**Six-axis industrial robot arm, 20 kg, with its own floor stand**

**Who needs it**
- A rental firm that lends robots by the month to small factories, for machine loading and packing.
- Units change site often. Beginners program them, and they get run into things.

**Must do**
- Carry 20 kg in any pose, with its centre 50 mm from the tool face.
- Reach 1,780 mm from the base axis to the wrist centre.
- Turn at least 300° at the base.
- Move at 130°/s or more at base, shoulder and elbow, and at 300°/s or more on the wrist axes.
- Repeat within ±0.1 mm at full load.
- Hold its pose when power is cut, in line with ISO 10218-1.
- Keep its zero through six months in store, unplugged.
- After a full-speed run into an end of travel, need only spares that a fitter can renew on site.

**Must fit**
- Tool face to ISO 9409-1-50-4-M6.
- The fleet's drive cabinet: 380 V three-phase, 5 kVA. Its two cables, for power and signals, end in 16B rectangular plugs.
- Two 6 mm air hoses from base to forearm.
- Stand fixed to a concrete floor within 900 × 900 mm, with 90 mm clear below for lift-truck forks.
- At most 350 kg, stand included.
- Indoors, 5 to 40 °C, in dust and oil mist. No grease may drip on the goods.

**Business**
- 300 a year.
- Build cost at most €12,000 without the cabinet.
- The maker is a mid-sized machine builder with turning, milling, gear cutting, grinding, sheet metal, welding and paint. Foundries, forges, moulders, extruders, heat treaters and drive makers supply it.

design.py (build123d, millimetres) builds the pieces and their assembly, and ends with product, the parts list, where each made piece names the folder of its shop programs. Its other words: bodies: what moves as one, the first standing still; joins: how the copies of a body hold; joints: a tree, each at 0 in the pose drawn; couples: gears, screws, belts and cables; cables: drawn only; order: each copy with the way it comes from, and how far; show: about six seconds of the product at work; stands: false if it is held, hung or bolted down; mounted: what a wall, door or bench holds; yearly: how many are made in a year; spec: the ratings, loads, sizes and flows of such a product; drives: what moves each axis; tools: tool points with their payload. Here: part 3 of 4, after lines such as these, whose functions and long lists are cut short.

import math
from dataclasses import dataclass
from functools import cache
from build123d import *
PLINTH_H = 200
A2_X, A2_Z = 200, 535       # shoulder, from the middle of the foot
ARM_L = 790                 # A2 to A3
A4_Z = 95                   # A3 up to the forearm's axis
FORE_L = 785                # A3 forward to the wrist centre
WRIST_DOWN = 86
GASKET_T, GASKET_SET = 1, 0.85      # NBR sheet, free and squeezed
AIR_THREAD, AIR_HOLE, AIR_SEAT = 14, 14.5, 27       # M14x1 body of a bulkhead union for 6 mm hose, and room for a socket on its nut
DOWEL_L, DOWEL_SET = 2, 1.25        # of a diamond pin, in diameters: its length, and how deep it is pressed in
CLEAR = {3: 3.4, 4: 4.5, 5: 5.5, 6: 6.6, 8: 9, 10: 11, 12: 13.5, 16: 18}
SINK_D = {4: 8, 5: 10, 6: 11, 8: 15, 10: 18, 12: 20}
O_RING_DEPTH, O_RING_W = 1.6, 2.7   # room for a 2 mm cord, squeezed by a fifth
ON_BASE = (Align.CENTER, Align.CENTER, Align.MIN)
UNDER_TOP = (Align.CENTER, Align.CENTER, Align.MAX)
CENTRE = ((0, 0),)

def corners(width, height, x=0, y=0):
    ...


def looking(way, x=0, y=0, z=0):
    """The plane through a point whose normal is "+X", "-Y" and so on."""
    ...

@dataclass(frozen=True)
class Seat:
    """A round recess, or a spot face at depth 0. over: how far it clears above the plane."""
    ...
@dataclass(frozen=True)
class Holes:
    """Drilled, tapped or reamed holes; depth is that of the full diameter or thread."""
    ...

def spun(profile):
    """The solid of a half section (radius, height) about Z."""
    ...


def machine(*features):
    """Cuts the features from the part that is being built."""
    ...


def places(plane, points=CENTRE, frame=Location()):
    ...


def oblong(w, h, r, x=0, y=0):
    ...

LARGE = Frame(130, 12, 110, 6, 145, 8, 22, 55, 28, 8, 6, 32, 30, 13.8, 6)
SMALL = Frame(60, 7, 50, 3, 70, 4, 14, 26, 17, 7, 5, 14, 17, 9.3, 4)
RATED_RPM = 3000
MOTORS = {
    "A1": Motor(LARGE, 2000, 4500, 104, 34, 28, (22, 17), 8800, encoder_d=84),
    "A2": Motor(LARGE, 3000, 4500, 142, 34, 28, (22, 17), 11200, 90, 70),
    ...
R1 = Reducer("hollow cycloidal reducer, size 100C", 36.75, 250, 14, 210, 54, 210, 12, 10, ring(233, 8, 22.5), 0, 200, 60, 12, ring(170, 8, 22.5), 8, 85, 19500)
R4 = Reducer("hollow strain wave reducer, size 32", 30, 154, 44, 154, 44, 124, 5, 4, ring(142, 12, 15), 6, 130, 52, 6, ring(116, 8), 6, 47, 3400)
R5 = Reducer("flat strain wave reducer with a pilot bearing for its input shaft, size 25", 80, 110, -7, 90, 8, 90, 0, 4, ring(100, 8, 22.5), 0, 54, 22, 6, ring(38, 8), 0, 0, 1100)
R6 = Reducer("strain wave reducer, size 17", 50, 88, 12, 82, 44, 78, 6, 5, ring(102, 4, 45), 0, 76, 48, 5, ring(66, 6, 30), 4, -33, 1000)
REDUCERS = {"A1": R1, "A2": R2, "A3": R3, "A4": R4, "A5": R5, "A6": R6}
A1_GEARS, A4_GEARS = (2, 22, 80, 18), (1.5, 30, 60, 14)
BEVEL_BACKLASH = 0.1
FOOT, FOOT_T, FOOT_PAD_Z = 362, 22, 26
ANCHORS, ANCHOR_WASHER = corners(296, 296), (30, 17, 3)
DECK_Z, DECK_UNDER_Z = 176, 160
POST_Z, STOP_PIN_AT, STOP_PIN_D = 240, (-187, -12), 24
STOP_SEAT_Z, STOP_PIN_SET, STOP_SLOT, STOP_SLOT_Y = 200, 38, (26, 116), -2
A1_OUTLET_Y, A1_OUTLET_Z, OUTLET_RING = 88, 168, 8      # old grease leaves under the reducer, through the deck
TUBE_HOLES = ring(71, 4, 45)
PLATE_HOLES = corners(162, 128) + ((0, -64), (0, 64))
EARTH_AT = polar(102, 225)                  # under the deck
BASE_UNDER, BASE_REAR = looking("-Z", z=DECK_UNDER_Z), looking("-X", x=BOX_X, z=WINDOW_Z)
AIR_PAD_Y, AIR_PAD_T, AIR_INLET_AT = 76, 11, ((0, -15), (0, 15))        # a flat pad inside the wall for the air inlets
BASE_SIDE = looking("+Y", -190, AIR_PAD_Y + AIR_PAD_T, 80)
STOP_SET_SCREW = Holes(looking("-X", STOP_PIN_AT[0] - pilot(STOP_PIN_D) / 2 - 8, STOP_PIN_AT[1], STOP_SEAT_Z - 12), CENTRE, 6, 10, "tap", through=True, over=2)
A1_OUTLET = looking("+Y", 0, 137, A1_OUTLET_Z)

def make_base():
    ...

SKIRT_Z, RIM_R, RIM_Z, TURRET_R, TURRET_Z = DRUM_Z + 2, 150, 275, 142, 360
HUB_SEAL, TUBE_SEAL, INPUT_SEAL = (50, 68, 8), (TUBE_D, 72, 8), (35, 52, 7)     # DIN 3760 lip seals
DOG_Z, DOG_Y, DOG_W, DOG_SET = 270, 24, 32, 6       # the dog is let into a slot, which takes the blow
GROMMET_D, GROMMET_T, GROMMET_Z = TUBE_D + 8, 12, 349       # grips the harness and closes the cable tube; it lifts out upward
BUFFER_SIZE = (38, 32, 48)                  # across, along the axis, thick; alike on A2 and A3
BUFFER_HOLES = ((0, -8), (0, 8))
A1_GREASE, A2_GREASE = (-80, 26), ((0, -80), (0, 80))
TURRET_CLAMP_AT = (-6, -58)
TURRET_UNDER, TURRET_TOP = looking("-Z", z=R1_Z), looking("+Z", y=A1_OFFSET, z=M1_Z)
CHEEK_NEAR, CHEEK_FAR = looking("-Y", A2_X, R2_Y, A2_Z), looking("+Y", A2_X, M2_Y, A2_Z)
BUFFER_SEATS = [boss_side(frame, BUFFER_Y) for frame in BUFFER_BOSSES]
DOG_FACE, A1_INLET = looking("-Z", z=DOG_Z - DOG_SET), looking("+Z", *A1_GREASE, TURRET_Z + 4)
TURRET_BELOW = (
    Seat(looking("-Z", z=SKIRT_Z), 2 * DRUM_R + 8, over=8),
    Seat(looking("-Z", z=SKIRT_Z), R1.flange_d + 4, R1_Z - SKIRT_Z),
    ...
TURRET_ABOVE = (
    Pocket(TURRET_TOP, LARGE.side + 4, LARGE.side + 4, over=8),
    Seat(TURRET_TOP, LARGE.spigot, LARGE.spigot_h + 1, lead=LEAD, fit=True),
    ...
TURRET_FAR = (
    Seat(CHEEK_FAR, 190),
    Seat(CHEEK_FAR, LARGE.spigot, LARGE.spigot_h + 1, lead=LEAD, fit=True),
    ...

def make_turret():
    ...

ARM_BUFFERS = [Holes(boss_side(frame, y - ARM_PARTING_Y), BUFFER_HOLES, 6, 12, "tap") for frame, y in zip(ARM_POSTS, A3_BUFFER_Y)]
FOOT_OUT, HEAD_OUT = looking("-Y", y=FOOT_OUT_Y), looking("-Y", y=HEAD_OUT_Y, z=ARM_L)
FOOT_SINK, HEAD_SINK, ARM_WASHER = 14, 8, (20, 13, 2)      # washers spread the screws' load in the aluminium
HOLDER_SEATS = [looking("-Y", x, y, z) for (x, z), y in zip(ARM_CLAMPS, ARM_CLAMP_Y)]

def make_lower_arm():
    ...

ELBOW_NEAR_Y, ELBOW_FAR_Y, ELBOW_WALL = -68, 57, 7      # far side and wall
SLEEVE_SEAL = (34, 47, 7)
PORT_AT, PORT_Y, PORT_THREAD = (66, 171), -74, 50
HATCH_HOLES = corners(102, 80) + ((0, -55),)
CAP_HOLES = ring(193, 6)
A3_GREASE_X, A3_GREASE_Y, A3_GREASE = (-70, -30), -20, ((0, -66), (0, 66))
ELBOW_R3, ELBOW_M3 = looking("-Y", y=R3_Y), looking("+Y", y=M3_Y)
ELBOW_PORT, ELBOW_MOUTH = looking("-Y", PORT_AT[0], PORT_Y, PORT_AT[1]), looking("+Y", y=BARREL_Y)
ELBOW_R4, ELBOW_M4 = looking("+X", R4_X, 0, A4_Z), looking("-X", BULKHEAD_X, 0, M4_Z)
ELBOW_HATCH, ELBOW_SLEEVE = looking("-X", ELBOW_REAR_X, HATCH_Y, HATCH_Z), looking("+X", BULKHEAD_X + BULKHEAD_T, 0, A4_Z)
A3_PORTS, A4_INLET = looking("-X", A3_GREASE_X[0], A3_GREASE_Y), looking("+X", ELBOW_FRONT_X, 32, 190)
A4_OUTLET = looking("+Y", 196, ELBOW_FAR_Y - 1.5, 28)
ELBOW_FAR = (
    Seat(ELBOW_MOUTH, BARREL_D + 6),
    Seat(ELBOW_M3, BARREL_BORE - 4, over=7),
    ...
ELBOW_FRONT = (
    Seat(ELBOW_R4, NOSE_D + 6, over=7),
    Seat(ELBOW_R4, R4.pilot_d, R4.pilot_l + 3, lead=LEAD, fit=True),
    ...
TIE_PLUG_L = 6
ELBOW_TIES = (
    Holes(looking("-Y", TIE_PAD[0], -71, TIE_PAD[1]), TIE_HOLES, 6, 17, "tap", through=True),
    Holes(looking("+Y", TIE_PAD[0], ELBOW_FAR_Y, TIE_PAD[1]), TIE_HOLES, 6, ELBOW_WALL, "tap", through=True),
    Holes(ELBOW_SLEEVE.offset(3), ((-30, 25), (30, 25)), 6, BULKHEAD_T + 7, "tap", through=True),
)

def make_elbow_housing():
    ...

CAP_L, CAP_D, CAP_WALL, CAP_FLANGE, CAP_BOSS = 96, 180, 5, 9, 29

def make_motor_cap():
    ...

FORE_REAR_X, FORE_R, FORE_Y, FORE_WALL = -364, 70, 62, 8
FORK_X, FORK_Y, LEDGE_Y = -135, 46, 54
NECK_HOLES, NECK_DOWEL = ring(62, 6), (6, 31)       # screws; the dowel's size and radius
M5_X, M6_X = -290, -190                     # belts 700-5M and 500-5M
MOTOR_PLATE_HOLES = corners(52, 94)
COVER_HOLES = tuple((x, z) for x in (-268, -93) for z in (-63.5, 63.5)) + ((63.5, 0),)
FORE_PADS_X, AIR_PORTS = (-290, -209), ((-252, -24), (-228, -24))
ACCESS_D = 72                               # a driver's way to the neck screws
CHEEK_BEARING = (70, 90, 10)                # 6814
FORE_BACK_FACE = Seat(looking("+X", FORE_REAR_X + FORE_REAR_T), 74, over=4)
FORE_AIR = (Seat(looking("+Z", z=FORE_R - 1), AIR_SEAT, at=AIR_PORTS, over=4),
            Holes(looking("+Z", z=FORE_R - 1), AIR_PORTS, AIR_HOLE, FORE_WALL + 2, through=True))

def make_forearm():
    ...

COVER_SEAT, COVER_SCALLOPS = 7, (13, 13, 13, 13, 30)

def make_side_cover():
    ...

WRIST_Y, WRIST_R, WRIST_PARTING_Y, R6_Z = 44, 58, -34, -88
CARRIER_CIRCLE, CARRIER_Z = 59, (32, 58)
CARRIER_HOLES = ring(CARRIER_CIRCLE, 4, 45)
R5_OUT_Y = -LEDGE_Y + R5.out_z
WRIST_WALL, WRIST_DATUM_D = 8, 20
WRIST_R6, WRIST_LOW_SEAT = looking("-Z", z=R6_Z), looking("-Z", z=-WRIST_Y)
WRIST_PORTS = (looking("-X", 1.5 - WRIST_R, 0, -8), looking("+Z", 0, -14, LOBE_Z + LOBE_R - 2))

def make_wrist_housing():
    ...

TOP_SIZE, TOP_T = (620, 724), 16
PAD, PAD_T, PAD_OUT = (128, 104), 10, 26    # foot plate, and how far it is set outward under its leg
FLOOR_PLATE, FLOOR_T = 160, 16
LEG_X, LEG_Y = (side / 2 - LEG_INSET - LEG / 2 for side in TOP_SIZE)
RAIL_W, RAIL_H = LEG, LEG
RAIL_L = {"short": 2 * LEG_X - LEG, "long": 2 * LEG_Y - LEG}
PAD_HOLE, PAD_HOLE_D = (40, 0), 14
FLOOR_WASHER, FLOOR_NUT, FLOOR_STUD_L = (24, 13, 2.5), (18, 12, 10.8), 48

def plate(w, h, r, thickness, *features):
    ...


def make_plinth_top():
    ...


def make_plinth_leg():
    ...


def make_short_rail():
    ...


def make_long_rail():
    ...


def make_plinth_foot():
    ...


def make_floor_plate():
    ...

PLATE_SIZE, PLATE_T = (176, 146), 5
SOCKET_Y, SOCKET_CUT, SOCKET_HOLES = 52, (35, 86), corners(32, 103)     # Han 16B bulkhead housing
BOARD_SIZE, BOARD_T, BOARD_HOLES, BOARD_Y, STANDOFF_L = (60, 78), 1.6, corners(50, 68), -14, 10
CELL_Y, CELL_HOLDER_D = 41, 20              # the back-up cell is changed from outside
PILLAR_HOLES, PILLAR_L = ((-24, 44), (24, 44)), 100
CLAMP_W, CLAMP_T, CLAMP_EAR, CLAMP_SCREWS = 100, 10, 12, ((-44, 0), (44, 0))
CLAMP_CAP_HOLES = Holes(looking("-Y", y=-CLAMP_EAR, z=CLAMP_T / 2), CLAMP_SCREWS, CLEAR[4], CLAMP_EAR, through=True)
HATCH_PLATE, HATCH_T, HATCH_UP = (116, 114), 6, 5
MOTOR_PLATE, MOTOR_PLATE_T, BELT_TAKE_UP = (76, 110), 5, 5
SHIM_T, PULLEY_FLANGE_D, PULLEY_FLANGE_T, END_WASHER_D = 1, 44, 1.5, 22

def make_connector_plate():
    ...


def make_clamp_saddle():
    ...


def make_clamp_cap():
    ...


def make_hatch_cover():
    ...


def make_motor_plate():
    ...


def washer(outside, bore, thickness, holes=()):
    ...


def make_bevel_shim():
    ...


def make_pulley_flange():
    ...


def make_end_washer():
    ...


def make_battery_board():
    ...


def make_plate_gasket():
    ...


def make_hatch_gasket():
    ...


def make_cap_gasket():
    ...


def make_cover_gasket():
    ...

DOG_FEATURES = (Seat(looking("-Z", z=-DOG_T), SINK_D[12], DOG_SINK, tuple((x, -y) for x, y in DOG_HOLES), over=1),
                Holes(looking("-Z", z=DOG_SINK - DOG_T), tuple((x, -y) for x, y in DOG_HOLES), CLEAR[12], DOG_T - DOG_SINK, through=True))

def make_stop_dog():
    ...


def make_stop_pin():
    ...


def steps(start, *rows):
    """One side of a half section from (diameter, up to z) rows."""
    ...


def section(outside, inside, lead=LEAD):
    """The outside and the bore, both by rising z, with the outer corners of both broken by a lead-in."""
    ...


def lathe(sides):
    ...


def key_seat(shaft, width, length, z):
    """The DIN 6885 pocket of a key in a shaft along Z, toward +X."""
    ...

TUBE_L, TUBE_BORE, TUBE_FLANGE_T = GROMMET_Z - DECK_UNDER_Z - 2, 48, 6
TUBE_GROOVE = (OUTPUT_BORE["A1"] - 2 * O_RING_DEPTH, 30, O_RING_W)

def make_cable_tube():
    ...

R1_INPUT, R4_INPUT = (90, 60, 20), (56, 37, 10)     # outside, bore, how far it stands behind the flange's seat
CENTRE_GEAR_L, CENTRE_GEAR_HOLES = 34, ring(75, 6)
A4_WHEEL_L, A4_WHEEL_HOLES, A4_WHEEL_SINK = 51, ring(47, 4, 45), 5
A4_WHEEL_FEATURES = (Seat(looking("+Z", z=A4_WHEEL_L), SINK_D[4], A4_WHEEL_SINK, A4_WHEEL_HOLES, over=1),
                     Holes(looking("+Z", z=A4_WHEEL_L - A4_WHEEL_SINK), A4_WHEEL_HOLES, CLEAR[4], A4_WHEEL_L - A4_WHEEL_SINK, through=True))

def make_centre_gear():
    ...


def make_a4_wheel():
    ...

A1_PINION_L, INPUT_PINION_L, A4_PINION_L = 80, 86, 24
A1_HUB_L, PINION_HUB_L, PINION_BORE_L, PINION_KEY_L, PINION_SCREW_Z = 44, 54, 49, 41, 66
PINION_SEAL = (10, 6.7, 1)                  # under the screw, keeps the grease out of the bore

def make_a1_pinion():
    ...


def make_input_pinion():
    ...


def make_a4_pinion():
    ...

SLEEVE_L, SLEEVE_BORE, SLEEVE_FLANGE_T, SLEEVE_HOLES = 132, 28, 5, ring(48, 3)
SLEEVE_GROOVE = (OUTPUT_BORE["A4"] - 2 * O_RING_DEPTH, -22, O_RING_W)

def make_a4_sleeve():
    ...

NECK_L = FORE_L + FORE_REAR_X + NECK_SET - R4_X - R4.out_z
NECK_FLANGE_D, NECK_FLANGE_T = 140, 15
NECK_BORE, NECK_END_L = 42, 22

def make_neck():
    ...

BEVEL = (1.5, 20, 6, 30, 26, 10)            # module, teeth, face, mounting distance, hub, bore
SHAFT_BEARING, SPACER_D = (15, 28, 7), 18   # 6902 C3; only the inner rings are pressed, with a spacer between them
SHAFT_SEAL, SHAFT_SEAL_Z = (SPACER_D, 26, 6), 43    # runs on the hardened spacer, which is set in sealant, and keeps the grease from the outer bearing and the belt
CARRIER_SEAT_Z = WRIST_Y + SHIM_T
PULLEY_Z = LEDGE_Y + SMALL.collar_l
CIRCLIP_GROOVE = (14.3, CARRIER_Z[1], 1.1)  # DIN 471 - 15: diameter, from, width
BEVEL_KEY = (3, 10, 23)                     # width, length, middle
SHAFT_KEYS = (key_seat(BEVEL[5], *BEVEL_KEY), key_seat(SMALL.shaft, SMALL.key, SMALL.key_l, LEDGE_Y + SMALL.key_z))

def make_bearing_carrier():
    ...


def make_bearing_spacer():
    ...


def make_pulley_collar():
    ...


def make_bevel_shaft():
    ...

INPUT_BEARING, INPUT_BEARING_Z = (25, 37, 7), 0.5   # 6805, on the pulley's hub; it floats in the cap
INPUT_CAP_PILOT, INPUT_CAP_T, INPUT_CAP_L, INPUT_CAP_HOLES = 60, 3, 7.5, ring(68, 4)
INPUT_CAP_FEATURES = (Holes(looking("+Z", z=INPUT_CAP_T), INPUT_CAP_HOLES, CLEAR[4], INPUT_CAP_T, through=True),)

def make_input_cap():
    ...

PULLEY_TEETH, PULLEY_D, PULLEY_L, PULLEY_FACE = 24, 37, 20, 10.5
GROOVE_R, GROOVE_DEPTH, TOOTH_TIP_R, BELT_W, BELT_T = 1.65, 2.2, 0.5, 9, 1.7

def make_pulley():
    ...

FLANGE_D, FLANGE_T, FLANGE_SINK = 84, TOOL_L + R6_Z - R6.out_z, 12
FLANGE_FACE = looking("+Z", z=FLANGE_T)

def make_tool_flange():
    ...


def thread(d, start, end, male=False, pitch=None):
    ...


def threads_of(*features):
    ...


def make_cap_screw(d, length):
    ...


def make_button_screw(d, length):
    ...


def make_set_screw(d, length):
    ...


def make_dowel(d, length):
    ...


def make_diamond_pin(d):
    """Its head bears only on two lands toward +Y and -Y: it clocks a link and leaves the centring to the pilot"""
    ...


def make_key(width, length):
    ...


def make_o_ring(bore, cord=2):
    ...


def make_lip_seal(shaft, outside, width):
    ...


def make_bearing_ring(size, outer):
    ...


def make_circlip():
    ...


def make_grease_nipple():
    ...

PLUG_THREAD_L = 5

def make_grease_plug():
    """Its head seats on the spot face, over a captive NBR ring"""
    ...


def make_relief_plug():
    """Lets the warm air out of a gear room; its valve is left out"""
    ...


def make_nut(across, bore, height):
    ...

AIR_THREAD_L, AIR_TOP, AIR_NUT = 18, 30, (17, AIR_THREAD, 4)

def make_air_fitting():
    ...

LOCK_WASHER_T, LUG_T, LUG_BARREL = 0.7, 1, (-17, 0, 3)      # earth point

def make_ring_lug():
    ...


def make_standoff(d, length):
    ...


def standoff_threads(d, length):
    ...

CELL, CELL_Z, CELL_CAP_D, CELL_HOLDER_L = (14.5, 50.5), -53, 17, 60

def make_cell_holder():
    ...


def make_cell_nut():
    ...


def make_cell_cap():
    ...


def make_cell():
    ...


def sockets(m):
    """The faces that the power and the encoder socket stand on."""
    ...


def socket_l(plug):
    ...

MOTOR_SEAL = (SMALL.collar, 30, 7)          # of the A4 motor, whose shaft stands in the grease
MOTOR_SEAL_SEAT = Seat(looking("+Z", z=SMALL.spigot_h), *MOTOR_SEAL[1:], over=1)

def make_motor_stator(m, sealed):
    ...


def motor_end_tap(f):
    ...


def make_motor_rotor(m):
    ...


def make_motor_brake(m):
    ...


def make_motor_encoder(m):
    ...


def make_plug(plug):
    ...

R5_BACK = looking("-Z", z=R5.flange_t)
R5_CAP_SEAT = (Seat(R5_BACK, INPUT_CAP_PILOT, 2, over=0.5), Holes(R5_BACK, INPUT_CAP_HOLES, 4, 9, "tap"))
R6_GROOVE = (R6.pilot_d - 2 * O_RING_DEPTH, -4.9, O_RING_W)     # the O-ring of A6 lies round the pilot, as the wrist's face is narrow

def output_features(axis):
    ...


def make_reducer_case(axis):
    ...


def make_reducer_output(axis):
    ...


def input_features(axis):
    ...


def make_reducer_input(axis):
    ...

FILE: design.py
# ---------------------------------------------------------------- other stock parts
BEVEL_SET_SCREW = Holes(looking("-X", -BEVEL[4] / 2, 0, 25), CENTRE, 4, (BEVEL[4] - BEVEL[5]) / 2 + 1, "tap", through=True)


def make_mitre_gear():
    """Straight teeth on a 45 degree cone, apex at the origin; their flanks are faceted"""
    module, teeth, face, back, hub, bore = BEVEL
    cone = module * teeth / 2 * math.sqrt(2)
    inner = 1 - face / cone
    spot = lambda height, k=1: ((cone + height) * k / math.sqrt(2), (cone - height) * k / math.sqrt(2))
    flank = [(height * module, (0.785 - slope * height) * module - BEVEL_BACKLASH) for height, slope in ((-1.4, 0.17), (-0.5, 0.3), (0, 0), (0.5, 0.42), (1, 0.47))]
    outline = [(h, w) for h, w in flank] + [(h, -w) for h, w in reversed(flank)]
    with BuildPart() as tooth:
        loft([Face(Wire.make_polygon([(spot(h, k)[0], w * k, spot(h, k)[1]) for h, w in outline])) for k in (0.998, inner + 0.002)], ruled=True)
    with BuildPart() as p:
        low, high = spot(-1.25 * module, inner), spot(-1.25 * module)
        add(spun([(bore / 2, low[1] + 1), (low[0] - 1, low[1] + 1), low, high, (hub / 2, high[1] + high[0] - hub / 2), (hub / 2, back), (bore / 2, back)]))
        with PolarLocations(0, teeth):
            add(tooth.part)
        with Locations((bore / 4 + 0.7, 0)):
            Box(bore / 2 + 1.4, BEVEL_KEY[0] + 0.02, back, align=ON_BASE, mode=Mode.SUBTRACT)
        machine(BEVEL_SET_SCREW)
    return p.part


def make_belt(centres):
    with BuildPart() as p:
        with BuildSketch():
            with Locations((-centres / 2, 0)):
                SlotCenterToCenter(centres, PULLEY_D + 2 * BELT_T)
                SlotCenterToCenter(centres, PULLEY_D + 0.04, mode=Mode.SUBTRACT)
        extrude(amount=BELT_W)
    return p.part


CONDUIT_D, HOLDER_Z, GLAND_L = 42.5, 32, 22


def make_conduit_holder():
    """A C-shaped clip along Y on a foot with one sunk screw."""
    with BuildPart() as p:
        Box(30, 18, 16, align=ON_BASE)
        with Locations(looking("+Y", z=HOLDER_Z)):
            Cylinder(CONDUIT_D / 2 + 4, 18)
            Cylinder(CONDUIT_D / 2 + 0.2, 20, mode=Mode.SUBTRACT)
        with Locations((0, 0, HOLDER_Z)):
            Box(16, 20, CONDUIT_D, align=ON_BASE, mode=Mode.SUBTRACT)
        machine(Seat(looking("+Z", z=4), 11.5, over=10), Holes(looking("+Z", z=4), CENTRE, CLEAR[6], 4, through=True))
    return p.part


# the leads of each motor (power, encoder) and the two air hoses: diameter, and radius and angle of its lane in the harness
LEADS = {"A1": ((10, 15.5, 112), (5, 15, 150)), "A2": ((11, 15.5, 66), (5, 15, 30)), "A3": ((8, 13.5, 0), (5, 13.5, 300)), "A4": ((6, 13.5, 180), (5, 13.5, 240)),
         "A5": ((6, 7, 330), (5, 7, 90)), "A6": ((6, 7, 30), (5, 7, 270)), "air": ((6, 7, 150), (6, 7, 210))}
LEAD_GRIP, SLIT = 0.3, 0.1  # a grommet's holes are so much smaller than their leads; the slit to each


def make_grommet(seat, length, groups):
    """A rubber plug with a tight hole for each lead, slit to the rim so that a lead is laid in with its plugs on"""
    with BuildPart() as p:
        add(lathe(section(steps(0, (seat + 1, length)), steps(0, (0, length)), 1)))
        with BuildSketch():
            for d, radius, angle in [row for name in groups for row in LEADS[name]]:
                with PolarLocations(radius, 1, angle):
                    Circle((d - LEAD_GRIP) / 2)
                    Rectangle(seat / 2, SLIT, align=(Align.MIN, Align.CENTER))
        extrude(amount=length, mode=Mode.SUBTRACT)
    return p.part


# M50x1.5 conduit fitting (origin on its seat): a locking ring lies in a corrugation of the conduit, and a grommet on a shoulder grips the leads
GLAND_BORE, GLAND_RING, GLAND_FLOOR, GLAND_THREAD_L, GLAND_NUT = 43, (39, 13, 15), 4, 19, (55, PORT_THREAD, 5)


def make_conduit_gland():
    ring_d, ring_from, ring_to = GLAND_RING
    shoulder = GLAND_FLOOR - GROMMET_T
    with BuildPart() as p:
        add(lathe(section(steps(-GLAND_THREAD_L, (PORT_THREAD, 0), (58, 4), (53, GLAND_L)),
                          steps(-GLAND_THREAD_L, (GLAND_BORE, shoulder - 2), (ring_d, shoulder), (GLAND_BORE, ring_from), (ring_d, ring_to), (GLAND_BORE, GLAND_L)))))
        with PolarLocations(GLAND_NUT[0] / 2, 2, 90):                                               # spanner flats
            Box(4, 30, 10, align=(Align.MIN, Align.CENTER, Align.CENTER), mode=Mode.SUBTRACT)
    return p.part


BUFFER_PLATE_T, BUFFER_SCREW_Z = 3, 10      # the screws lie deep, to leave a stroke of 29


def make_buffer():
    across, along, thick = BUFFER_SIZE
    return plate(across, along, 2, thick - BUFFER_PLATE_T, Seat(looking("+Z", z=BUFFER_SCREW_Z), SINK_D[6], at=BUFFER_HOLES, over=thick),
                 Holes(looking("+Z", z=BUFFER_SCREW_Z), BUFFER_HOLES, CLEAR[6], BUFFER_SCREW_Z, through=True))


def make_buffer_plate():
    return plate(*BUFFER_SIZE[:2], 2, BUFFER_PLATE_T, Holes(looking("+Z", z=BUFFER_PLATE_T), BUFFER_HOLES, SINK_D[6], BUFFER_PLATE_T, through=True))


def make_blanking_plug():
    r, wall = ACCESS_D / 2, 8
    return spun([(0, 1.5), (r + 4, 1.5), (r + 4, 0), (r + 0.2, 0), (r + 0.2, -wall + 1), (r - 1, -wall), (r - 3, -wall), (r - 3, -0.5), (0, -0.5)])


SOCKET_H, SOCKET_BACK, HOOD_L, HOOD_SIZE = 29, 16, 66, (43, 93)
HOOD_GLAND_Y, HOOD_GLAND_L = -16, 32
LEVER_W, LATCH_Y, LATCH_Z, LATCH_D = 48, (-24, 24), 7, 5        # the levers' hooks close over four studs on the hood
CODE_PIN_D, CODE_PIN_L, CODE_PINS = 4, 7, {"Supply": (-13, 38), "Signal": (13, 38)}     # each hood fits only its own socket


def make_socket(code):
    with BuildPart() as p:
        extrude(oblong(HOOD_SIZE[0], 113, 4), 5)
        extrude(oblong(*HOOD_SIZE, 6), SOCKET_H)
        extrude(oblong(SOCKET_CUT[0] - 1, SOCKET_CUT[1] - 2, 3), -SOCKET_BACK)
        with Locations((0, 0, SOCKET_H - 8)):                                                       # locking levers
            Box(LEVER_W, 60, 9)
        with Locations(*[(x, y, SOCKET_H - 4) for x in (1 - LEVER_W / 2, LEVER_W / 2 - 1) for y in LATCH_Y]):
            Box(2, 11, LATCH_Z + 10, align=ON_BASE)
        with Locations(*[(0, y, SOCKET_H + LATCH_Z) for y in LATCH_Y]):
            Cylinder(LATCH_D / 2, LEVER_W, rotation=(0, 90, 0), mode=Mode.SUBTRACT)
        machine(Holes(looking("+Z", z=5), SOCKET_HOLES, CLEAR[4], 5, through=True), Holes(looking("+Z", z=SOCKET_H), (code,), CODE_PIN_D + 0.4, CODE_PIN_L + 1))
    return p.part


def make_hood(code):
    with BuildPart() as p:
        loft([oblong(*HOOD_SIZE, 6), oblong(HOOD_SIZE[0] - 2, HOOD_SIZE[1] - 12, 6).moved(Pos(0, 0, HOOD_L))])
        add(lathe(section(steps(HOOD_L, (24, HOOD_L + 12), (30, HOOD_L + HOOD_GLAND_L)), steps(HOOD_L, (0, HOOD_L + HOOD_GLAND_L)), 1.5)).moved(Pos(0, HOOD_GLAND_Y)))
        with Locations(code):
            Cylinder(CODE_PIN_D / 2, CODE_PIN_L, align=UNDER_TOP)
        with Locations(*[(0, y, LATCH_Z) for y in LATCH_Y]):
            Cylinder(LATCH_D / 2, LEVER_W + 2, rotation=(0, 90, 0))
    return p.part


# ================================================================ where everything sits
BASE = Pos(0, 0, PLINTH_H)
ARM = BASE * Pos(A2_X, 0, A2_Z)
ELBOW = ARM * Pos(0, 0, ARM_L)
FORE = ELBOW * Pos(FORE_L, 0, A4_Z)
WRIST = FORE * Rot(0, WRIST_DOWN - 90, 0)
FLIP = Rot(180, 0, 0)
YELLOW, BLACK, STEEL, GREY = "#dfa920 paint", "black paint", "steel", "#7d807c paint"
PARTS = {}


def part(name, maker, spec, **bodies):
    """Lists a piece with its copies' places, by the body that carries them."""
    PARTS[name] = (maker, spec, [(body, place) for body, found in bodies.items() for place in (found if isinstance(found, list) else [found])])


def made(maker, material, finish, **bodies):
    folder = maker.__name__[5:]
    part(folder.replace("_", " ").capitalize(), maker, {"folder": folder, "material": material, "finish": finish}, **bodies)


def stock(name, maker, *sizes, bought, spec=None, **bodies):
    part(name, lambda: maker(*sizes), {"bought": bought, **(spec or {})}, **bodies)


def screws(name, d, length, finish=None, **bodies):
    """Class 12.9, set with thread locker"""
    stock(name, make_cap_screw, d, length, bought=f"ISO4762 M{d}x{length}", spec=finish and {"finish": finish}, **bodies)


def buttons(name, d, length, **bodies):
    """Class 10.9, set with thread locker"""
    stock(name, make_button_screw, d, length, bought=f"ISO7380 M{d}x{length}", **bodies)


def diamond_pin(name, d, **bodies):
    stock(name, make_diamond_pin, d, bought=f"hardened diamond locating pin {d}x{DOWEL_L * d}", spec={"material": "bearing steel 100Cr6", "finish": STEEL}, **bodies)


def rubber(grams, grade="NBR"):
    return {"material": f"rubber {grade}", "finish": "black rubber", "grams": grams}


def lip_seal(name, size, grade="NBR", **bodies):
    stock(name, make_lip_seal, *size, bought="lip seal DIN 3760 {} {}x{}x{}".format(grade, *size), spec=rubber(round(size[1] / 3), grade), **bodies)


def o_ring(name, bore, **bodies):
    stock(name, make_o_ring, bore, bought=f"ORING {bore:g}x2", **bodies)


def key(name, width, length, **bodies):
    stock(name, make_key, width, length, bought=f"parallel key DIN 6885 A {width}x{width}x{length}", spec={"material": "steel C45", "finish": STEEL}, **bodies)


def in_seat(seat, frame):
    return frame * seat.on.offset(-seat.depth).location


def facing_floor(seat, frame, seal):
    """The place of a lip seal that is pressed in from the dry side: its open side lies on the seat's floor, toward the grease."""
    return in_seat(seat, frame) * Pos(0, 0, seal[2]) * FLIP


def bearing(name, size, number, grams, outer, inner):
    """outer, inner: the places of the two rings, by body."""
    for ring_name, bodies in (("outer", outer), ("inner", inner)):
        stock(f"{name} {ring_name}", make_bearing_ring, size, bodies is outer, bought="sealed ball bearing {} {}x{}x{}".format(number, *size),
              spec={"material": "bearing steel 100Cr6", "finish": STEEL, "grams": grams / 2}, **bodies)


def on(frame, plane, lift=0):
    return frame * plane.offset(lift).location


def each(frames, place):
    return {body: frame * place for body, frame in frames.items()}


def copies(name):
    maker, _, found = PARTS[name]
    shape = maker()
    return [place * shape for _, place in found]


def named(*names, body=None):
    """The copies of these pieces, or those of them that one body carries."""
    return [f"{name}-{k + 1}" for name in names for k, (carrier, _) in enumerate(PARTS[name][2]) if body in (None, carrier)]


# ---------------------------------------------------------------- plinth and base
UNDER_PLATE = PLINTH_H - TOP_T
FEET = [Pos(x, y) * Rot(0, 0, 180 * (x < 0)) * Pos(PAD_OUT, 0) for x, y in corners(2 * LEG_X, 2 * LEG_Y)]
made(make_plinth_top, "mild steel S235", "#47464a paint", base=Pos(0, 0, UNDER_PLATE))

made(make_plinth_leg, "mild steel S235", "#23302b paint", base=[Pos(x, y, FLOOR_T + PAD_T) for x, y in corners(2 * LEG_X, 2 * LEG_Y)])
made(make_short_rail, "mild steel S235", "#242428 paint", base=[looking("+X", -RAIL_L["short"] / 2, y, UNDER_PLATE - RAIL_H / 2).location for y in (-LEG_Y, LEG_Y)])
made(make_long_rail, "mild steel S235", "#242428 paint", base=[looking("+Y", x, -RAIL_L["long"] / 2, UNDER_PLATE - RAIL_H / 2).location for x in (-LEG_X, LEG_X)])
made(make_plinth_foot, "mild steel S235", "#23302b paint", base=[foot * Pos(0, 0, FLOOR_T) for foot in FEET])
made(make_floor_plate, "mild steel S235", "zinc steel", base=FEET)
stock("Floor anchor", make_dowel, 12, FLOOR_STUD_L, bought="wedge anchor M12x140", base=[foot * Pos(PAD_HOLE) for foot in FEET],      # drawn from the floor up
      spec={"material": "bolt steel 23MnB4", "finish": "zinc steel", "threads": [thread(12, (0, 0, 0), (0, 0, FLOOR_STUD_L), True)]})
stock("Floor washer", washer, *FLOOR_WASHER, bought="ISO7089 M12", base=[foot * Pos(*PAD_HOLE, FLOOR_T + PAD_T) for foot in FEET])
stock("Floor nut", make_nut, *FLOOR_NUT, bought="ISO4032 M12", base=[foot * Pos(*PAD_HOLE, FLOOR_T + PAD_T + FLOOR_WASHER[2]) for foot in FEET])
made(make_base, "ductile iron", YELLOW, base=BASE)
stock("Anchor washer", washer, *ANCHOR_WASHER, bought="ISO7089 M16", spec={"finish": "blackened steel"}, base=places(looking("+Z", z=FOOT_PAD_Z), ANCHORS, BASE))
screws("Anchor screw", 16, 45, "blackened steel", base=places(looking("+Z", z=FOOT_PAD_Z + ANCHOR_WASHER[2]), ANCHORS, BASE))
made(make_stop_pin, "steel C45", YELLOW, base=BASE * Pos(*STOP_PIN_AT, STOP_SEAT_Z - STOP_PIN_SET))
stock("Stop set screw", make_set_screw, 6, 8, bought="ISO4026 M6x8", base=on(BASE, STOP_SET_SCREW.on))
made(make_cable_tube, "steel C45", "blackened steel", base=BASE * Pos(0, 0, DECK_UNDER_Z))
o_ring("Tube O-ring", TUBE_GROOVE[0], base=BASE * Pos(0, 0, DECK_UNDER_Z + TUBE_GROOVE[1] + O_RING_W / 2))
o_ring("Outlet O-ring", OUTLET_RING, base=BASE * Pos(0, A1_OUTLET_Y, DECK_Z - O_RING_DEPTH / 2))
screws("Tube screw", 5, 12, base=places(BASE_UNDER.offset(TUBE_FLANGE_T), TUBE_HOLES, BASE))

EARTH = on(BASE, BASE_UNDER) * Pos(EARTH_AT) * Rot(0, 0, -20)
stock("Earth lock washer", washer, 11, 6.4, LOCK_WASHER_T, bought="serrated lock washer DIN 6798 A 6.4", spec={"material": "spring steel", "finish": "zinc steel"}, base=EARTH)
stock("Earth lug", make_ring_lug, bought="crimp ring lug M6 for 4 mm2", spec={"material": "copper", "finish": "tin"}, base=EARTH * Pos(0, 0, LOCK_WASHER_T))
screws("Earth screw", 6, 10, base=EARTH * Pos(0, 0, LOCK_WASHER_T + LUG_T))

PLATE, PLATE_FACE = on(BASE, BASE_REAR, GASKET_SET), BASE_REAR.offset(GASKET_SET + PLATE_T)
BOARD, CELL_HOLDER = PLATE * Pos(0, BOARD_Y) * FLIP * Pos(0, 0, STANDOFF_L), PLATE * Pos(0, CELL_Y, PLATE_T)
AIR_INLETS = places(BASE_SIDE.offset(-AIR_PAD_T), AIR_INLET_AT, BASE)
SOCKETS = places(PLATE_FACE, ((-SOCKET_Y, 0), (SOCKET_Y, 0)), BASE)
INSERTS = {"Supply": "32 contacts in snap-in modules and earth, 500 V 16 A", "Signal": "72 contacts and earth, 250 V 10 A"}
made(make_connector_plate, "mild steel S235", YELLOW, base=PLATE)
made(make_plate_gasket, "rubber NBR", "black rubber", base=on(BASE, BASE_REAR))
screws("Plate screw", 5, 14, base=places(PLATE_FACE, PLATE_HOLES, BASE))
for (use, insert), seat in zip(INSERTS.items(), SOCKETS):
    for name, maker, grams, z in (("socket", make_socket, 230, 0), ("hood", make_hood, 320, SOCKET_H)):
        stock(f"{use} {name}", maker, CODE_PINS[use], bought=f"heavy-duty connector Han 16B with coding pin, {insert}",
              spec={"material": "aluminium A380", "finish": GREY, "grams": grams}, base=seat * Pos(0, 0, z))
screws("Socket screw", 4, 10, base=[s * Pos(*at, 5) for s in SOCKETS for at in SOCKET_HOLES])
stock("Standoff", make_standoff, 3, STANDOFF_L, bought="hexagon spacer M3x10, male and female", base=[BOARD * Pos(*at, -STANDOFF_L) for at in BOARD_HOLES],
      spec={"material": "brass C360", "finish": "brass", "threads": standoff_threads(3, STANDOFF_L)})
made(make_battery_board, "FR4", "green", base=BOARD)
screws("Board screw", 3, 6, base=[BOARD * Pos(*at, BOARD_T) for at in BOARD_HOLES])
for name, maker, z, threads in (
        ("holder", make_cell_holder, 0, [thread(CELL_HOLDER_D, (0, 0, 0), (0, 0, -12), True, 1), thread(CELL_CAP_D, (0, 0, 4), (0, 0, -4), pitch=1)]),
        ("nut", make_cell_nut, -PLATE_T, [thread(CELL_HOLDER_D, (0, 0, 0), (0, 0, -4), pitch=1)]),
        ("cap", make_cell_cap, 0, [thread(CELL_CAP_D, (0, 0, 4), (0, 0, CELL_Z + CELL[1]), True, 1)])):
    stock(f"Cell {name}", maker, bought="sealed panel holder for one AA cell, with screw cap and nut", base=CELL_HOLDER * Pos(0, 0, z),
          spec={"material": "PA6", "finish": "black plastic", "threads": threads})
stock("Back-up cell", make_cell, bought="primary lithium cell ER14505, AA, 3.6 V 2.4 Ah", base=CELL_HOLDER * Pos(0, 0, CELL_Z),
      spec={"material": "steel DC01", "finish": "white plastic", "grams": 18})
CLAMP = PLATE * Pos(0, 0, -PILLAR_L - CLAMP_T)
GROMMETS = {"base": CLAMP * Pos(0, 0, (CLAMP_T + GROMMET_T) / 2) * FLIP * Rot(0, 0, 105), "turret": BASE * Pos(0, 0, GROMMET_Z)}
stock("Clamp pillar", make_standoff, 5, PILLAR_L, bought=f"hexagon spacer M5x{PILLAR_L}, male and female", base=[PLATE * Pos(at) * FLIP for at in PILLAR_HOLES],
      spec={"material": "free-cutting steel 11SMnPb30", "finish": "zinc steel", "threads": standoff_threads(5, PILLAR_L)})
made(make_clamp_saddle, "mild steel S235", "zinc steel", base=CLAMP)
screws("Saddle screw", 5, 20, base=[CLAMP * Pos(at) * FLIP for at in PILLAR_HOLES])
made(make_clamp_cap, "mild steel S235", "zinc steel", base=CLAMP)
screws("Clamp screw", 4, 20, base=places(CLAMP_CAP_HOLES.on, CLAMP_SCREWS, CLAMP))
stock("Harness grommet", make_grommet, GROMMET_D, GROMMET_T, LEADS, bought=f"slit multi-hole cable grommet {GROMMET_D} for fourteen leads", spec=rubber(40), **GROMMETS)

# ---------------------------------------------------------------- the six drives
M5_SEAT, M6_SEAT = looking("-Y", M5_X, -LEDGE_Y), looking("+Y", M6_X, LEDGE_Y)
R5_SEAT = looking("+Y", y=-LEDGE_Y)
# the body that carries the motor, its flange's place, and the turn of its shaft that puts the teeth in mesh
MOTOR_AT = {
    "A1": ("turret", on(BASE, TURRET_TOP) * FLIP * Rot(0, 0, 180), 0),
    "A2": ("turret", on(BASE, CHEEK_FAR) * FLIP * Rot(0, 0, -90), 90),
    "A3": ("elbow", on(ELBOW, ELBOW_M3) * FLIP, 0),
    "A4": ("elbow", on(ELBOW, ELBOW_M4) * FLIP * Rot(0, 0, -90), 180 / A4_GEARS[1]),
    "A5": ("forearm", on(FORE, M5_SEAT), 0),
    "A6": ("forearm", on(FORE, M6_SEAT) * Rot(0, 0, 180), 0),
}
# the bodies and places of a reducer's case, output and input
REDUCER_AT = {
    "A1": (("turret", on(BASE, TURRET_UNDER)), ("base", on(BASE, TURRET_UNDER)), ("a1_input", on(BASE, TURRET_UNDER))),
    "A2": (("turret", on(BASE, CHEEK_NEAR)), ("lower_arm", on(BASE, CHEEK_NEAR)), ("a2_rotor", on(BASE, CHEEK_NEAR))),
    "A3": (("elbow", on(ELBOW, ELBOW_R3)), ("lower_arm", on(ELBOW, ELBOW_R3)), ("a3_rotor", on(ELBOW, ELBOW_R3))),
    "A4": (("elbow", on(ELBOW, ELBOW_R4)), ("forearm", on(ELBOW, ELBOW_R4)), ("a4_input", on(ELBOW, ELBOW_R4))),
    "A5": (("forearm", on(FORE, R5_SEAT)), ("wrist", on(WRIST, R5_SEAT)), ("a5_input", on(FORE, R5_SEAT))),
    "A6": (("wrist", on(WRIST, WRIST_R6)), ("flange", on(WRIST, WRIST_R6)), ("a6_input", on(WRIST, WRIST_R6))),
}
CASE_SCREW_L = {"A1": 30, "A2": 25, "A3": 25, "A4": 50, "A5": 14, "A6": 20}
MASS_SHARES = {"A1": (0.18, 0.1), "A2": (0.28, 0.01), "A3": (0.31, 0.02), "A4": (0.36, 0.09), "A5": (0.48, 0.1), "A6": (0.26, 0.1)}     # of the case and the input
PLUG_TURNS = {"A1": (180, 180), "A2": (180, 180), "A3": (0, 0), "A4": (180, 180), "A5": (180, 150), "A6": (180, 150)}
SHAFTS, PLUGS = {}, {}

for axis, m in MOTORS.items():
    body, place, turn = MOTOR_AT[axis]
    f, rotor, sealed = m.frame, f"{axis.lower()}_rotor", axis not in ("A5", "A6")
    SHAFTS[axis] = place * Rot(0, 0, turn)
    PLUGS[axis] = [on(place, face) * Rot(0, 0, swivel) for face, swivel in zip(sockets(m), PLUG_TURNS[axis])]
    unit = f"{axis} AC servo motor {m.watts} W 380 V, {RATED_RPM} rpm rated, {m.top_rpm} top, frame {f.side}, with 24 V brake and 17-bit absolute encoder"
    share = lambda portion, finish, threads=(): {"material": "steel C45", "finish": finish, "grams": round(portion * m.grams), "threads": list(threads)}
    power, signal = ([thread(plug, face.origin, face.offset(socket_l(plug)).origin, True, 1)] for face, plug in zip(sockets(m), m.plugs))
    stock(f"{axis} motor stator", make_motor_stator, m, sealed, bought=unit, spec=share(0.55, BLACK), **{body: place})
    stock(f"{axis} motor rotor", make_motor_rotor, m, bought=unit, spec=share(0.22, STEEL, threads_of(motor_end_tap(f))), **{rotor: SHAFTS[axis]})
    stock(f"{axis} motor brake", make_motor_brake, m, bought=unit, spec=share(0.17, BLACK, power), **{body: place})
    stock(f"{axis} motor encoder", make_motor_encoder, m, bought=unit, spec=share(0.06, BLACK, signal), **{body: place})
    for name, use, plug, at in zip(("motor", "encoder"), ("power", "signal"), m.plugs, PLUGS[axis]):
        stock(f"{axis} {name} plug", make_plug, plug, bought=f"keyed elbow {use} plug M{plug}x1", **{body: at},
              spec={"material": "zinc", "finish": BLACK, "threads": [thread(plug, (0, 0, 0), (0, 0, socket_l(plug) + 0.6), pitch=1)]})
    key(f"{axis} motor key", f.key, f.key_l, **{rotor: in_seat(key_seat(f.shaft, f.key, f.key_l, f.key_z), SHAFTS[axis])})
    screws(f"{axis} motor screw", f.screw, 25 if f is LARGE else 14 if sealed else 12, **{body: places(looking("-Z", z=-f.flange), f.holes, place)})
    if sealed:
        o_ring(f"{axis} motor O-ring", f.spigot + 2, **{body: place * Pos(0, 0, 1 - O_RING_DEPTH)})

for axis, r in REDUCERS.items():
    (fixed, seat), (moving, output), (driven, shaft) = REDUCER_AT[axis]
    unit, paint = f"{axis} {r.kind}, {r.ratio}:1, with output bearing", None if axis in ("A1", "A5") else YELLOW
    share = lambda portion, finish, features=(): {"material": "alloy steel 42CrMo4", "finish": finish, "grams": round(portion * r.grams), "threads": threads_of(*features)}
    case, inner = MASS_SHARES[axis]
    stock(f"{axis} reducer case", make_reducer_case, axis, bought=unit, spec=share(case, paint or STEEL, R5_CAP_SEAT[1:] * (axis == "A5")), **{fixed: seat})
    stock(f"{axis} reducer output", make_reducer_output, axis, bought=unit, spec=share(1 - case - inner, "blackened steel", output_features(axis)), **{moving: output})
    stock(f"{axis} reducer input", make_reducer_input, axis, bought=unit, spec=share(inner, STEEL, input_features(axis)), **{driven: shaft})
    heads = looking("+Z" if r.flange_t > 0 else "-Z", z=r.flange_t - r.sunk)
    screws(f"{axis} case screw", r.case_screw, CASE_SCREW_L[axis], paint, **{fixed: places(heads, r.case_holes, seat)})
    if r.pilot_l:
        bore, z = (R6_GROOVE[0], R6_GROOVE[1] + O_RING_W / 2) if axis == "A6" else (r.pilot_d + 2, O_RING_DEPTH - 1)
        o_ring(f"{axis} reducer O-ring", bore, **{fixed: seat * Pos(0, 0, z)})
    if r.dowel:
        diamond_pin(f"{axis} dowel", r.dowel, **{moving: output * Pos(r.dowel_x, 0, r.out_z - DOWEL_SET * r.dowel)})

COLLAR = {axis: shaft * Pos(0, 0, MOTORS[axis].frame.collar_l) for axis, shaft in SHAFTS.items()}
GEAR_STEEL = "case-hardening steel 16MnCr5"

# ---------------------------------------------------------------- turret
CENTRE_GEAR_AT = REDUCER_AT["A1"][2][1] * FLIP * Pos(0, 0, R1_INPUT[2])
BUFFERS = {"turret": [on(BASE, seat) for seat in BUFFER_SEATS], "lower_arm": [on(ARM, f.on) for f in ARM_BUFFERS]}
HOLDERS = [BASE * Pos(*TURRET_CLAMP_AT, TURRET_Z), *[on(ARM, seat) for seat in HOLDER_SEATS]]
made(make_turret, "ductile iron", YELLOW, turret=BASE)
screws("A1 output screw", R1.out_screw, 35, base=places(BASE_UNDER, R1.out_holes, BASE))
made(make_centre_gear, GEAR_STEEL, STEEL, a1_input=CENTRE_GEAR_AT)
screws("Centre gear screw", 6, 45, a1_input=places(looking("+Z", z=CENTRE_GEAR_L), CENTRE_GEAR_HOLES, CENTRE_GEAR_AT))
made(make_a1_pinion, GEAR_STEEL, STEEL, a1_rotor=COLLAR["A1"])
made(make_input_pinion, GEAR_STEEL, STEEL, a2_rotor=COLLAR["A2"], a3_rotor=COLLAR["A3"])
PINION_SEATS = {f"{axis.lower()}_rotor": COLLAR[axis] * Pos(0, 0, PINION_SCREW_Z) for axis in ("A1", "A2", "A3")}
stock("Pinion seal washer", washer, *PINION_SEAL, bought="bonded seal washer 6.7x10x1", spec={"material": "steel DC01", "finish": "zinc steel"}, **PINION_SEATS)
screws("Pinion screw", 6, 30, **each(PINION_SEATS, Pos(0, 0, PINION_SEAL[2])))
lip_seal("Tube seal", TUBE_SEAL, turret=in_seat(TURRET_BELOW[5], BASE))
lip_seal("Hub seal", HUB_SEAL, "FKM", turret=facing_floor(TURRET_ABOVE[2], BASE, HUB_SEAL))        # the A1 pinion's wide hub runs too fast for NBR
lip_seal("Input seal", INPUT_SEAL, turret=facing_floor(TURRET_FAR[2], BASE, INPUT_SEAL), elbow=facing_floor(ELBOW_FAR[3], ELBOW, INPUT_SEAL))
made(make_stop_dog, "steel C45", "blackened steel", turret=BASE * Pos(0, 0, DOG_Z))
screws("Dog screw", 12, 25, "blackened steel", turret=places(DOG_FEATURES[1].on, DOG_FEATURES[1].at, BASE * Pos(0, 0, DOG_Z)))
BUFFER_UNIT = "polyurethane buffer {}x{}x{} with steel sleeves for its screws and a bonded face plate".format(*BUFFER_SIZE)
stock("Buffer", make_buffer, bought=BUFFER_UNIT, spec={"material": "TPU", "finish": "black rubber", "grams": 70}, **BUFFERS)
stock("Buffer plate", make_buffer_plate, bought=BUFFER_UNIT, spec={"material": "mild steel S235", "finish": "#6e5d50 paint", "grams": 24},
      **{body: [seat * Pos(0, 0, BUFFER_SIZE[2] - BUFFER_PLATE_T) for seat in seats] for body, seats in BUFFERS.items()})
screws("Buffer screw", 6, 20, **{body: [seat * Pos(*at, BUFFER_SCREW_Z) for seat in seats for at in BUFFER_HOLES] for body, seats in BUFFERS.items()})
stock("Conduit holder", make_conduit_holder, bought="conduit holder NW36", spec={"material": "PA6", "finish": "dark grey plastic"}, turret=HOLDERS[0], lower_arm=HOLDERS[1:])
buttons("Holder screw", 6, 12, turret=HOLDERS[0] * Pos(0, 0, 4), lower_arm=[holder * Pos(0, 0, 4) for holder in HOLDERS[1:]])
stock("Grease nipple", make_grease_nipple, bought="grease nipple DIN 71412 A M6", turret=places(CHEEK_FAR, A2_GREASE[:1], BASE), elbow=places(A3_PORTS, A3_GREASE[:1], ELBOW),
      spec={"material": "free-cutting steel 11SMnPb30", "finish": "zinc steel", "threads": [thread(6, (0, 0, 0), (0, 0, -5.5), True)]})
stock("Grease plug", make_grease_plug, bought="headed sealing plug M6 with a captive NBR ring", turret=places(CHEEK_FAR, A2_GREASE[1:], BASE) + [on(BASE, A1_INLET)],
      base=on(BASE, A1_OUTLET), elbow=places(A3_PORTS, A3_GREASE[1:], ELBOW) + [on(ELBOW, A4_INLET), on(ELBOW, A4_OUTLET)], wrist=on(WRIST, WRIST_PORTS[1]),
      spec={"material": "free-cutting steel 11SMnPb30", "finish": "zinc steel", "threads": [thread(6, (0, 0, 0), (0, 0, -PLUG_THREAD_L), True)]})

# ---------------------------------------------------------------- lower arm and elbow
A4_WHEEL_AT = REDUCER_AT["A4"][2][1] * FLIP * Pos(0, 0, R4_INPUT[2])
A4_OUT = on(ELBOW, ELBOW_R4, R4.out_z)
made(make_lower_arm, "aluminium A356", YELLOW, lower_arm=ARM)
for axis, floor, length in (("A2", FOOT_OUT.offset(-FOOT_SINK), 45), ("A3", HEAD_OUT.offset(-HEAD_SINK), 40)):
    holes = REDUCERS[axis].out_holes
    stock(f"{axis} output washer", washer, *ARM_WASHER, bought="hardened washer ISO 7092 13x20x2", spec={"material": "steel C45", "finish": YELLOW}, lower_arm=places(floor, holes, ARM))
    screws(f"{axis} output screw", 12, length, YELLOW, lower_arm=places(floor.offset(ARM_WASHER[2]), holes, ARM))
made(make_elbow_housing, "aluminium A356", YELLOW, elbow=ELBOW)
stock("Screw plug", make_set_screw, 6, TIE_PLUG_L, bought=f"ISO4026 M6x{TIE_PLUG_L}",
      elbow=[place for f in ELBOW_TIES for place in places(f.on.offset(TIE_PLUG_L + 0.5 - f.depth), f.at, ELBOW)])
made(make_motor_cap, "aluminium A356", YELLOW, elbow=on(ELBOW, ELBOW_MOUTH, GASKET_SET))
made(make_cap_gasket, "rubber NBR", "black rubber", elbow=on(ELBOW, ELBOW_MOUTH))
screws("Cap screw", 5, 40, YELLOW, elbow=places(ELBOW_MOUTH.offset(GASKET_SET + CAP_BOSS), CAP_HOLES, ELBOW))
made(make_hatch_cover, "mild steel S235", YELLOW, elbow=on(ELBOW, ELBOW_HATCH, GASKET_SET))      # meets a buffer of A3 where the side wall backs it
made(make_hatch_gasket, "rubber NBR", "black rubber", elbow=on(ELBOW, ELBOW_HATCH))
screws("Hatch screw", 5, 16, YELLOW, elbow=places(ELBOW_HATCH.offset(GASKET_SET + HATCH_T), HATCH_HOLES, ELBOW))
PORT_GROMMET = on(ELBOW, ELBOW_PORT, GLAND_FLOOR) * FLIP * Rot(0, 0, -75)
stock("Conduit gland", make_conduit_gland, bought=f"conduit fitting NW36 with locking ring, M{PORT_THREAD}x1.5", elbow=on(ELBOW, ELBOW_PORT),
      spec={"material": "PA6", "finish": "black plastic", "threads": [thread(PORT_THREAD, (0, 0, 0), (0, 0, -GLAND_THREAD_L), True, 1.5)]})
stock("Gland nut", make_nut, *GLAND_NUT, bought=f"lock nut M{PORT_THREAD}x1.5", elbow=on(ELBOW, ELBOW_PORT, PORT_Y - ELBOW_NEAR_Y - ELBOW_WALL) * FLIP,
      spec={"material": "brass C360", "finish": "nickel", "threads": [thread(PORT_THREAD, (0, 0, 0), (0, 0, GLAND_NUT[2]), pitch=1.5)]})
stock("Port grommet", make_grommet, GLAND_BORE, GROMMET_T, ("A3", "A4", "A5", "A6", "air"), bought=f"slit multi-hole cable grommet {GLAND_BORE} for ten leads", spec=rubber(18), elbow=PORT_GROMMET)
made(make_a4_pinion, GEAR_STEEL, STEEL, a4_rotor=COLLAR["A4"])
made(make_end_washer, "mild steel S235", "blackened steel", a4_rotor=COLLAR["A4"] * Pos(0, 0, A4_PINION_L))
buttons("A4 pinion screw", 4, 16, a4_rotor=COLLAR["A4"] * Pos(0, 0, A4_PINION_L + PULLEY_FLANGE_T))
made(make_a4_wheel, GEAR_STEEL, STEEL, a4_input=A4_WHEEL_AT)
screws("A4 wheel screw", 4, 55, a4_input=places(A4_WHEEL_FEATURES[1].on, A4_WHEEL_HOLES, A4_WHEEL_AT))
lip_seal("Sleeve seal", SLEEVE_SEAL, elbow=in_seat(ELBOW_FRONT[4], ELBOW))
lip_seal("A4 motor seal", MOTOR_SEAL, elbow=in_seat(MOTOR_SEAL_SEAT, MOTOR_AT["A4"][1]))

# ---------------------------------------------------------------- forearm
COVER_FACES = [on(FORE, looking(way), FORE_Y) for way in ("-Y", "+Y")]
COVERS = [face * Pos(0, 0, GASKET_SET) for face in COVER_FACES]
MOTOR_PLATES = [on(FORE, M5_SEAT), on(FORE, M6_SEAT)]
made(make_a4_sleeve, "steel C45", "blackened steel", forearm=A4_OUT)
o_ring("Sleeve O-ring", SLEEVE_GROOVE[0], forearm=A4_OUT * Pos(0, 0, SLEEVE_GROOVE[1] + O_RING_W / 2))
screws("Sleeve screw", 4, 12, forearm=places(looking("+Z", z=SLEEVE_FLANGE_T), SLEEVE_HOLES, A4_OUT))
made(make_neck, "aluminium 6061-T6", YELLOW, forearm=A4_OUT)
screws("A4 output screw", 6, 25, YELLOW, forearm=places(looking("+Z", z=NECK_FLANGE_T), R4.out_holes, A4_OUT))
diamond_pin("Neck dowel", NECK_DOWEL[0], forearm=A4_OUT * Pos(0, NECK_DOWEL[1], NECK_L - DOWEL_SET * NECK_DOWEL[0]) * Rot(0, 0, 90))
NECK_GROMMET_T = NECK_END_L - 4
NECK_GROMMET = A4_OUT * Pos(0, 0, NECK_L - NECK_END_L + 2) * Rot(0, 0, -120)      # keeps the twist of A4 off the wrist motors' plugs
stock("Lead grommet", make_grommet, NECK_BORE, NECK_GROMMET_T, ("A5", "A6", "air"), bought=f"slit multi-hole cable grommet {NECK_BORE} for six leads", spec=rubber(28), forearm=NECK_GROMMET)
made(make_forearm, "aluminium A356", YELLOW, forearm=FORE)
screws("Neck screw", 6, 20, forearm=places(FORE_BACK_FACE.on, NECK_HOLES, FORE))
stock("Blanking plug", make_blanking_plug, bought=f"blanking plug {ACCESS_D}", spec=rubber(18), forearm=on(FORE, looking("+X", FORK_X)))
AIR_OUTLETS = [place * Rot(0, 0, 140) for place in places(looking("+Z", z=FORE_R - FORE_WALL + 1), AIR_PORTS, FORE)]
stock("Air fitting", make_air_fitting, bought=f"bulkhead push-in elbow M{AIR_THREAD}x1 for 6 mm hose at both ends", base=AIR_INLETS, forearm=AIR_OUTLETS,
      spec={"material": "brass C360", "finish": "nickel", "threads": [thread(AIR_THREAD, (0, 0, 0), (0, 0, AIR_THREAD_L), True, 1)]})
stock("Air nut", make_nut, *AIR_NUT, bought=f"bulkhead nut M{AIR_THREAD}x1", base=places(BASE_SIDE, AIR_INLET_AT, BASE), forearm=places(FORE_AIR[1].on, AIR_PORTS, FORE),
      spec={"material": "brass C360", "finish": "nickel", "threads": [thread(AIR_THREAD, (0, 0, 0), (0, 0, AIR_NUT[2]), pitch=1)]})
made(make_motor_plate, "mild steel S235", "zinc steel", forearm=MOTOR_PLATES)
screws("Motor plate screw", 5, 12, forearm=[seat * Pos(*at, MOTOR_PLATE_T) for seat in MOTOR_PLATES for at in MOTOR_PLATE_HOLES])
made(make_side_cover, "aluminium A356", YELLOW, forearm=COVERS)
made(make_cover_gasket, "rubber NBR", "black rubber", forearm=COVER_FACES)
screws("Cover screw", 4, 16, YELLOW, forearm=[cover * Pos(*at, COVER_SEAT) for cover in COVERS for at in COVER_HOLES])

# ---------------------------------------------------------------- wrist
CARTRIDGES = [on(WRIST, looking("+Y")), on(WRIST, looking("-Z"))]
BEVEL_SHAFTS = {"cross_shaft": CARTRIDGES[0] * Rot(0, 0, 180 / BEVEL[1]), "a6_input": CARTRIDGES[1]}
PULLEYS = {"a5_rotor": COLLAR["A5"], "a6_rotor": COLLAR["A6"], "a5_input": REDUCER_AT["A5"][2][1] * FLIP * Pos(0, 0, SMALL.collar_l),
           "cross_shaft": BEVEL_SHAFTS["cross_shaft"] * Pos(0, 0, PULLEY_Z)}
BEARING_Z = (CARRIER_Z[0], CARRIER_Z[1] - SHAFT_BEARING[2])
BELT_Y = PULLEY_Z + PULLEY_L - (PULLEY_FACE + BELT_W) / 2
A6_OUT = on(WRIST, WRIST_R6, R6.out_z)
# the faces of the A5 output and of the shims close the gear room with flange sealant
made(make_wrist_housing, "aluminium A356", YELLOW, wrist=WRIST)

screws("A5 output screw", 6, 16, wrist=places(looking("+Y", y=R5_OUT_Y + WRIST_WALL), R5.out_holes, WRIST))
key("A5 input key", SMALL.key, SMALL.key_l, a5_input=in_seat(key_seat(SMALL.shaft, SMALL.key, SMALL.key_l, -SMALL.key_z), REDUCER_AT["A5"][2][1]))
made(make_bevel_shim, "steel DC01", STEEL, wrist=[c * Pos(0, 0, WRIST_Y) for c in CARTRIDGES])
made(make_bearing_carrier, "steel C45", STEEL, wrist=CARTRIDGES)
screws("Carrier screw", 4, 20, wrist=[c * Pos(*at, CARRIER_Z[1]) for c in CARTRIDGES for at in CARRIER_HOLES])
bearing("Shaft bearing", SHAFT_BEARING, "6902-2RS C3", 16, {"wrist": [c * Pos(0, 0, z) for c in CARTRIDGES for z in BEARING_Z]},
        {body: [s * Pos(0, 0, z) for z in BEARING_Z] for body, s in BEVEL_SHAFTS.items()})
bearing("Cheek bearing", CHEEK_BEARING, "6814-2RS", 134, *[{body: CARTRIDGES[0] * Pos(0, 0, CARRIER_SEAT_Z)} for body in ("forearm", "wrist")])
made(make_bearing_spacer, "steel C45", STEEL, **each(BEVEL_SHAFTS, Pos(0, 0, BEARING_Z[0] + SHAFT_BEARING[2])))
lip_seal("Shaft seal", SHAFT_SEAL, wrist=CARTRIDGES[0] * Pos(0, 0, SHAFT_SEAL_Z + SHAFT_SEAL[2]) * FLIP)
stock("Relief plug", make_relief_plug, bought="relief plug M6 with a captive NBR ring, opens at 0.1 bar", wrist=on(WRIST, WRIST_PORTS[0]),
      spec={"material": "brass C360", "finish": "nickel", "threads": [thread(6, (0, 0, 0), (0, 0, -PLUG_THREAD_L), True)]})
made(make_pulley_collar, "steel C45", STEEL, cross_shaft=BEVEL_SHAFTS["cross_shaft"] * Pos(0, 0, CARRIER_Z[1]))
INPUT_CAP_AT = on(FORE, R5_SEAT) * R5_BACK.location
made(make_input_cap, "steel C45", "blackened steel", forearm=INPUT_CAP_AT)
screws("Input cap screw", 4, 10, forearm=places(INPUT_CAP_FEATURES[0].on, INPUT_CAP_HOLES, INPUT_CAP_AT))
bearing("Input bearing", INPUT_BEARING, "6805-2RS", 22, *[{body: INPUT_CAP_AT * Pos(0, 0, INPUT_BEARING_Z)} for body in ("forearm", "a5_input")])
made(make_bevel_shaft, "alloy steel 42CrMo4", STEEL, **BEVEL_SHAFTS)
stock("Circlip", make_circlip, bought="circlip DIN 471 15x1", spec={"material": "spring steel", "finish": "blackened steel", "flexible": True}, a6_input=BEVEL_SHAFTS["a6_input"] * Pos(0, 0, CIRCLIP_GROOVE[1] + 0.05))
stock("Mitre gear", make_mitre_gear, bought="stock mitre gear, module 1.5, 20 teeth, hardened, keyed bore 10", **BEVEL_SHAFTS,
      spec={"material": GEAR_STEEL, "finish": STEEL, "threads": threads_of(BEVEL_SET_SCREW)})
stock("Gear set screw", make_set_screw, 4, 6, bought="ISO4026 M4x6", **each(BEVEL_SHAFTS, BEVEL_SET_SCREW.on.offset((BEVEL[5] - 0.02 - BEVEL[4]) / 2 + 6).location))
key("Gear key", *BEVEL_KEY[:2], **each(BEVEL_SHAFTS, in_seat(SHAFT_KEYS[0], Location())))
key("Shaft key", SMALL.key, SMALL.key_l, **each(BEVEL_SHAFTS, in_seat(SHAFT_KEYS[1], Location())))
made(make_pulley, "aluminium 6061-T6", "aluminium", **PULLEYS)
made(make_pulley_flange, "mild steel S235", "zinc steel", **each(PULLEYS, Pos(0, 0, PULLEY_L)))
buttons("Pulley screw", 4, 10, **each(PULLEYS, Pos(0, 0, PULLEY_L + PULLEY_FLANGE_T)))
for axis, way, y, x in (("A5", "-Y", -BELT_Y, M5_X), ("A6", "+Y", BELT_Y, M6_X)):
    stock(f"{axis} belt", make_belt, -x, bought=f"toothed belt HTD {5 * PULLEY_TEETH - 2 * x}-5M-9", spec={"material": "rubber CR", "finish": "black rubber"}, forearm=on(FORE, looking(way, y=y)))
made(make_tool_flange, "steel C45", "blackened steel", flange=A6_OUT)
screws("A6 output screw", 5, 14, flange=places(FLANGE_FACE.offset(-FLANGE_SINK), R6.out_holes, A6_OUT))


if __name__ == "__main__":
    assembly = Compound(children=[
        *copies("Plinth top"),  # Plinth top
        *copies("Plinth leg"),  # Plinth leg
        *copies("Short rail"),  # Short rail
        *copies("Long rail"),  # Long rail
        *copies("Plinth foot"),  # Plinth foot
        *copies("Floor plate"),  # Floor plate
        *copies("Floor anchor"),  # Floor anchor
        *copies("Floor washer"),  # Floor washer
        *copies("Floor nut"),  # Floor nut
        *copies("Base"),  # Base
        *copies("Anchor washer"),  # Anchor washer
        *copies("Anchor screw"),  # Anchor screw
        *copies("Stop pin"),  # Stop pin
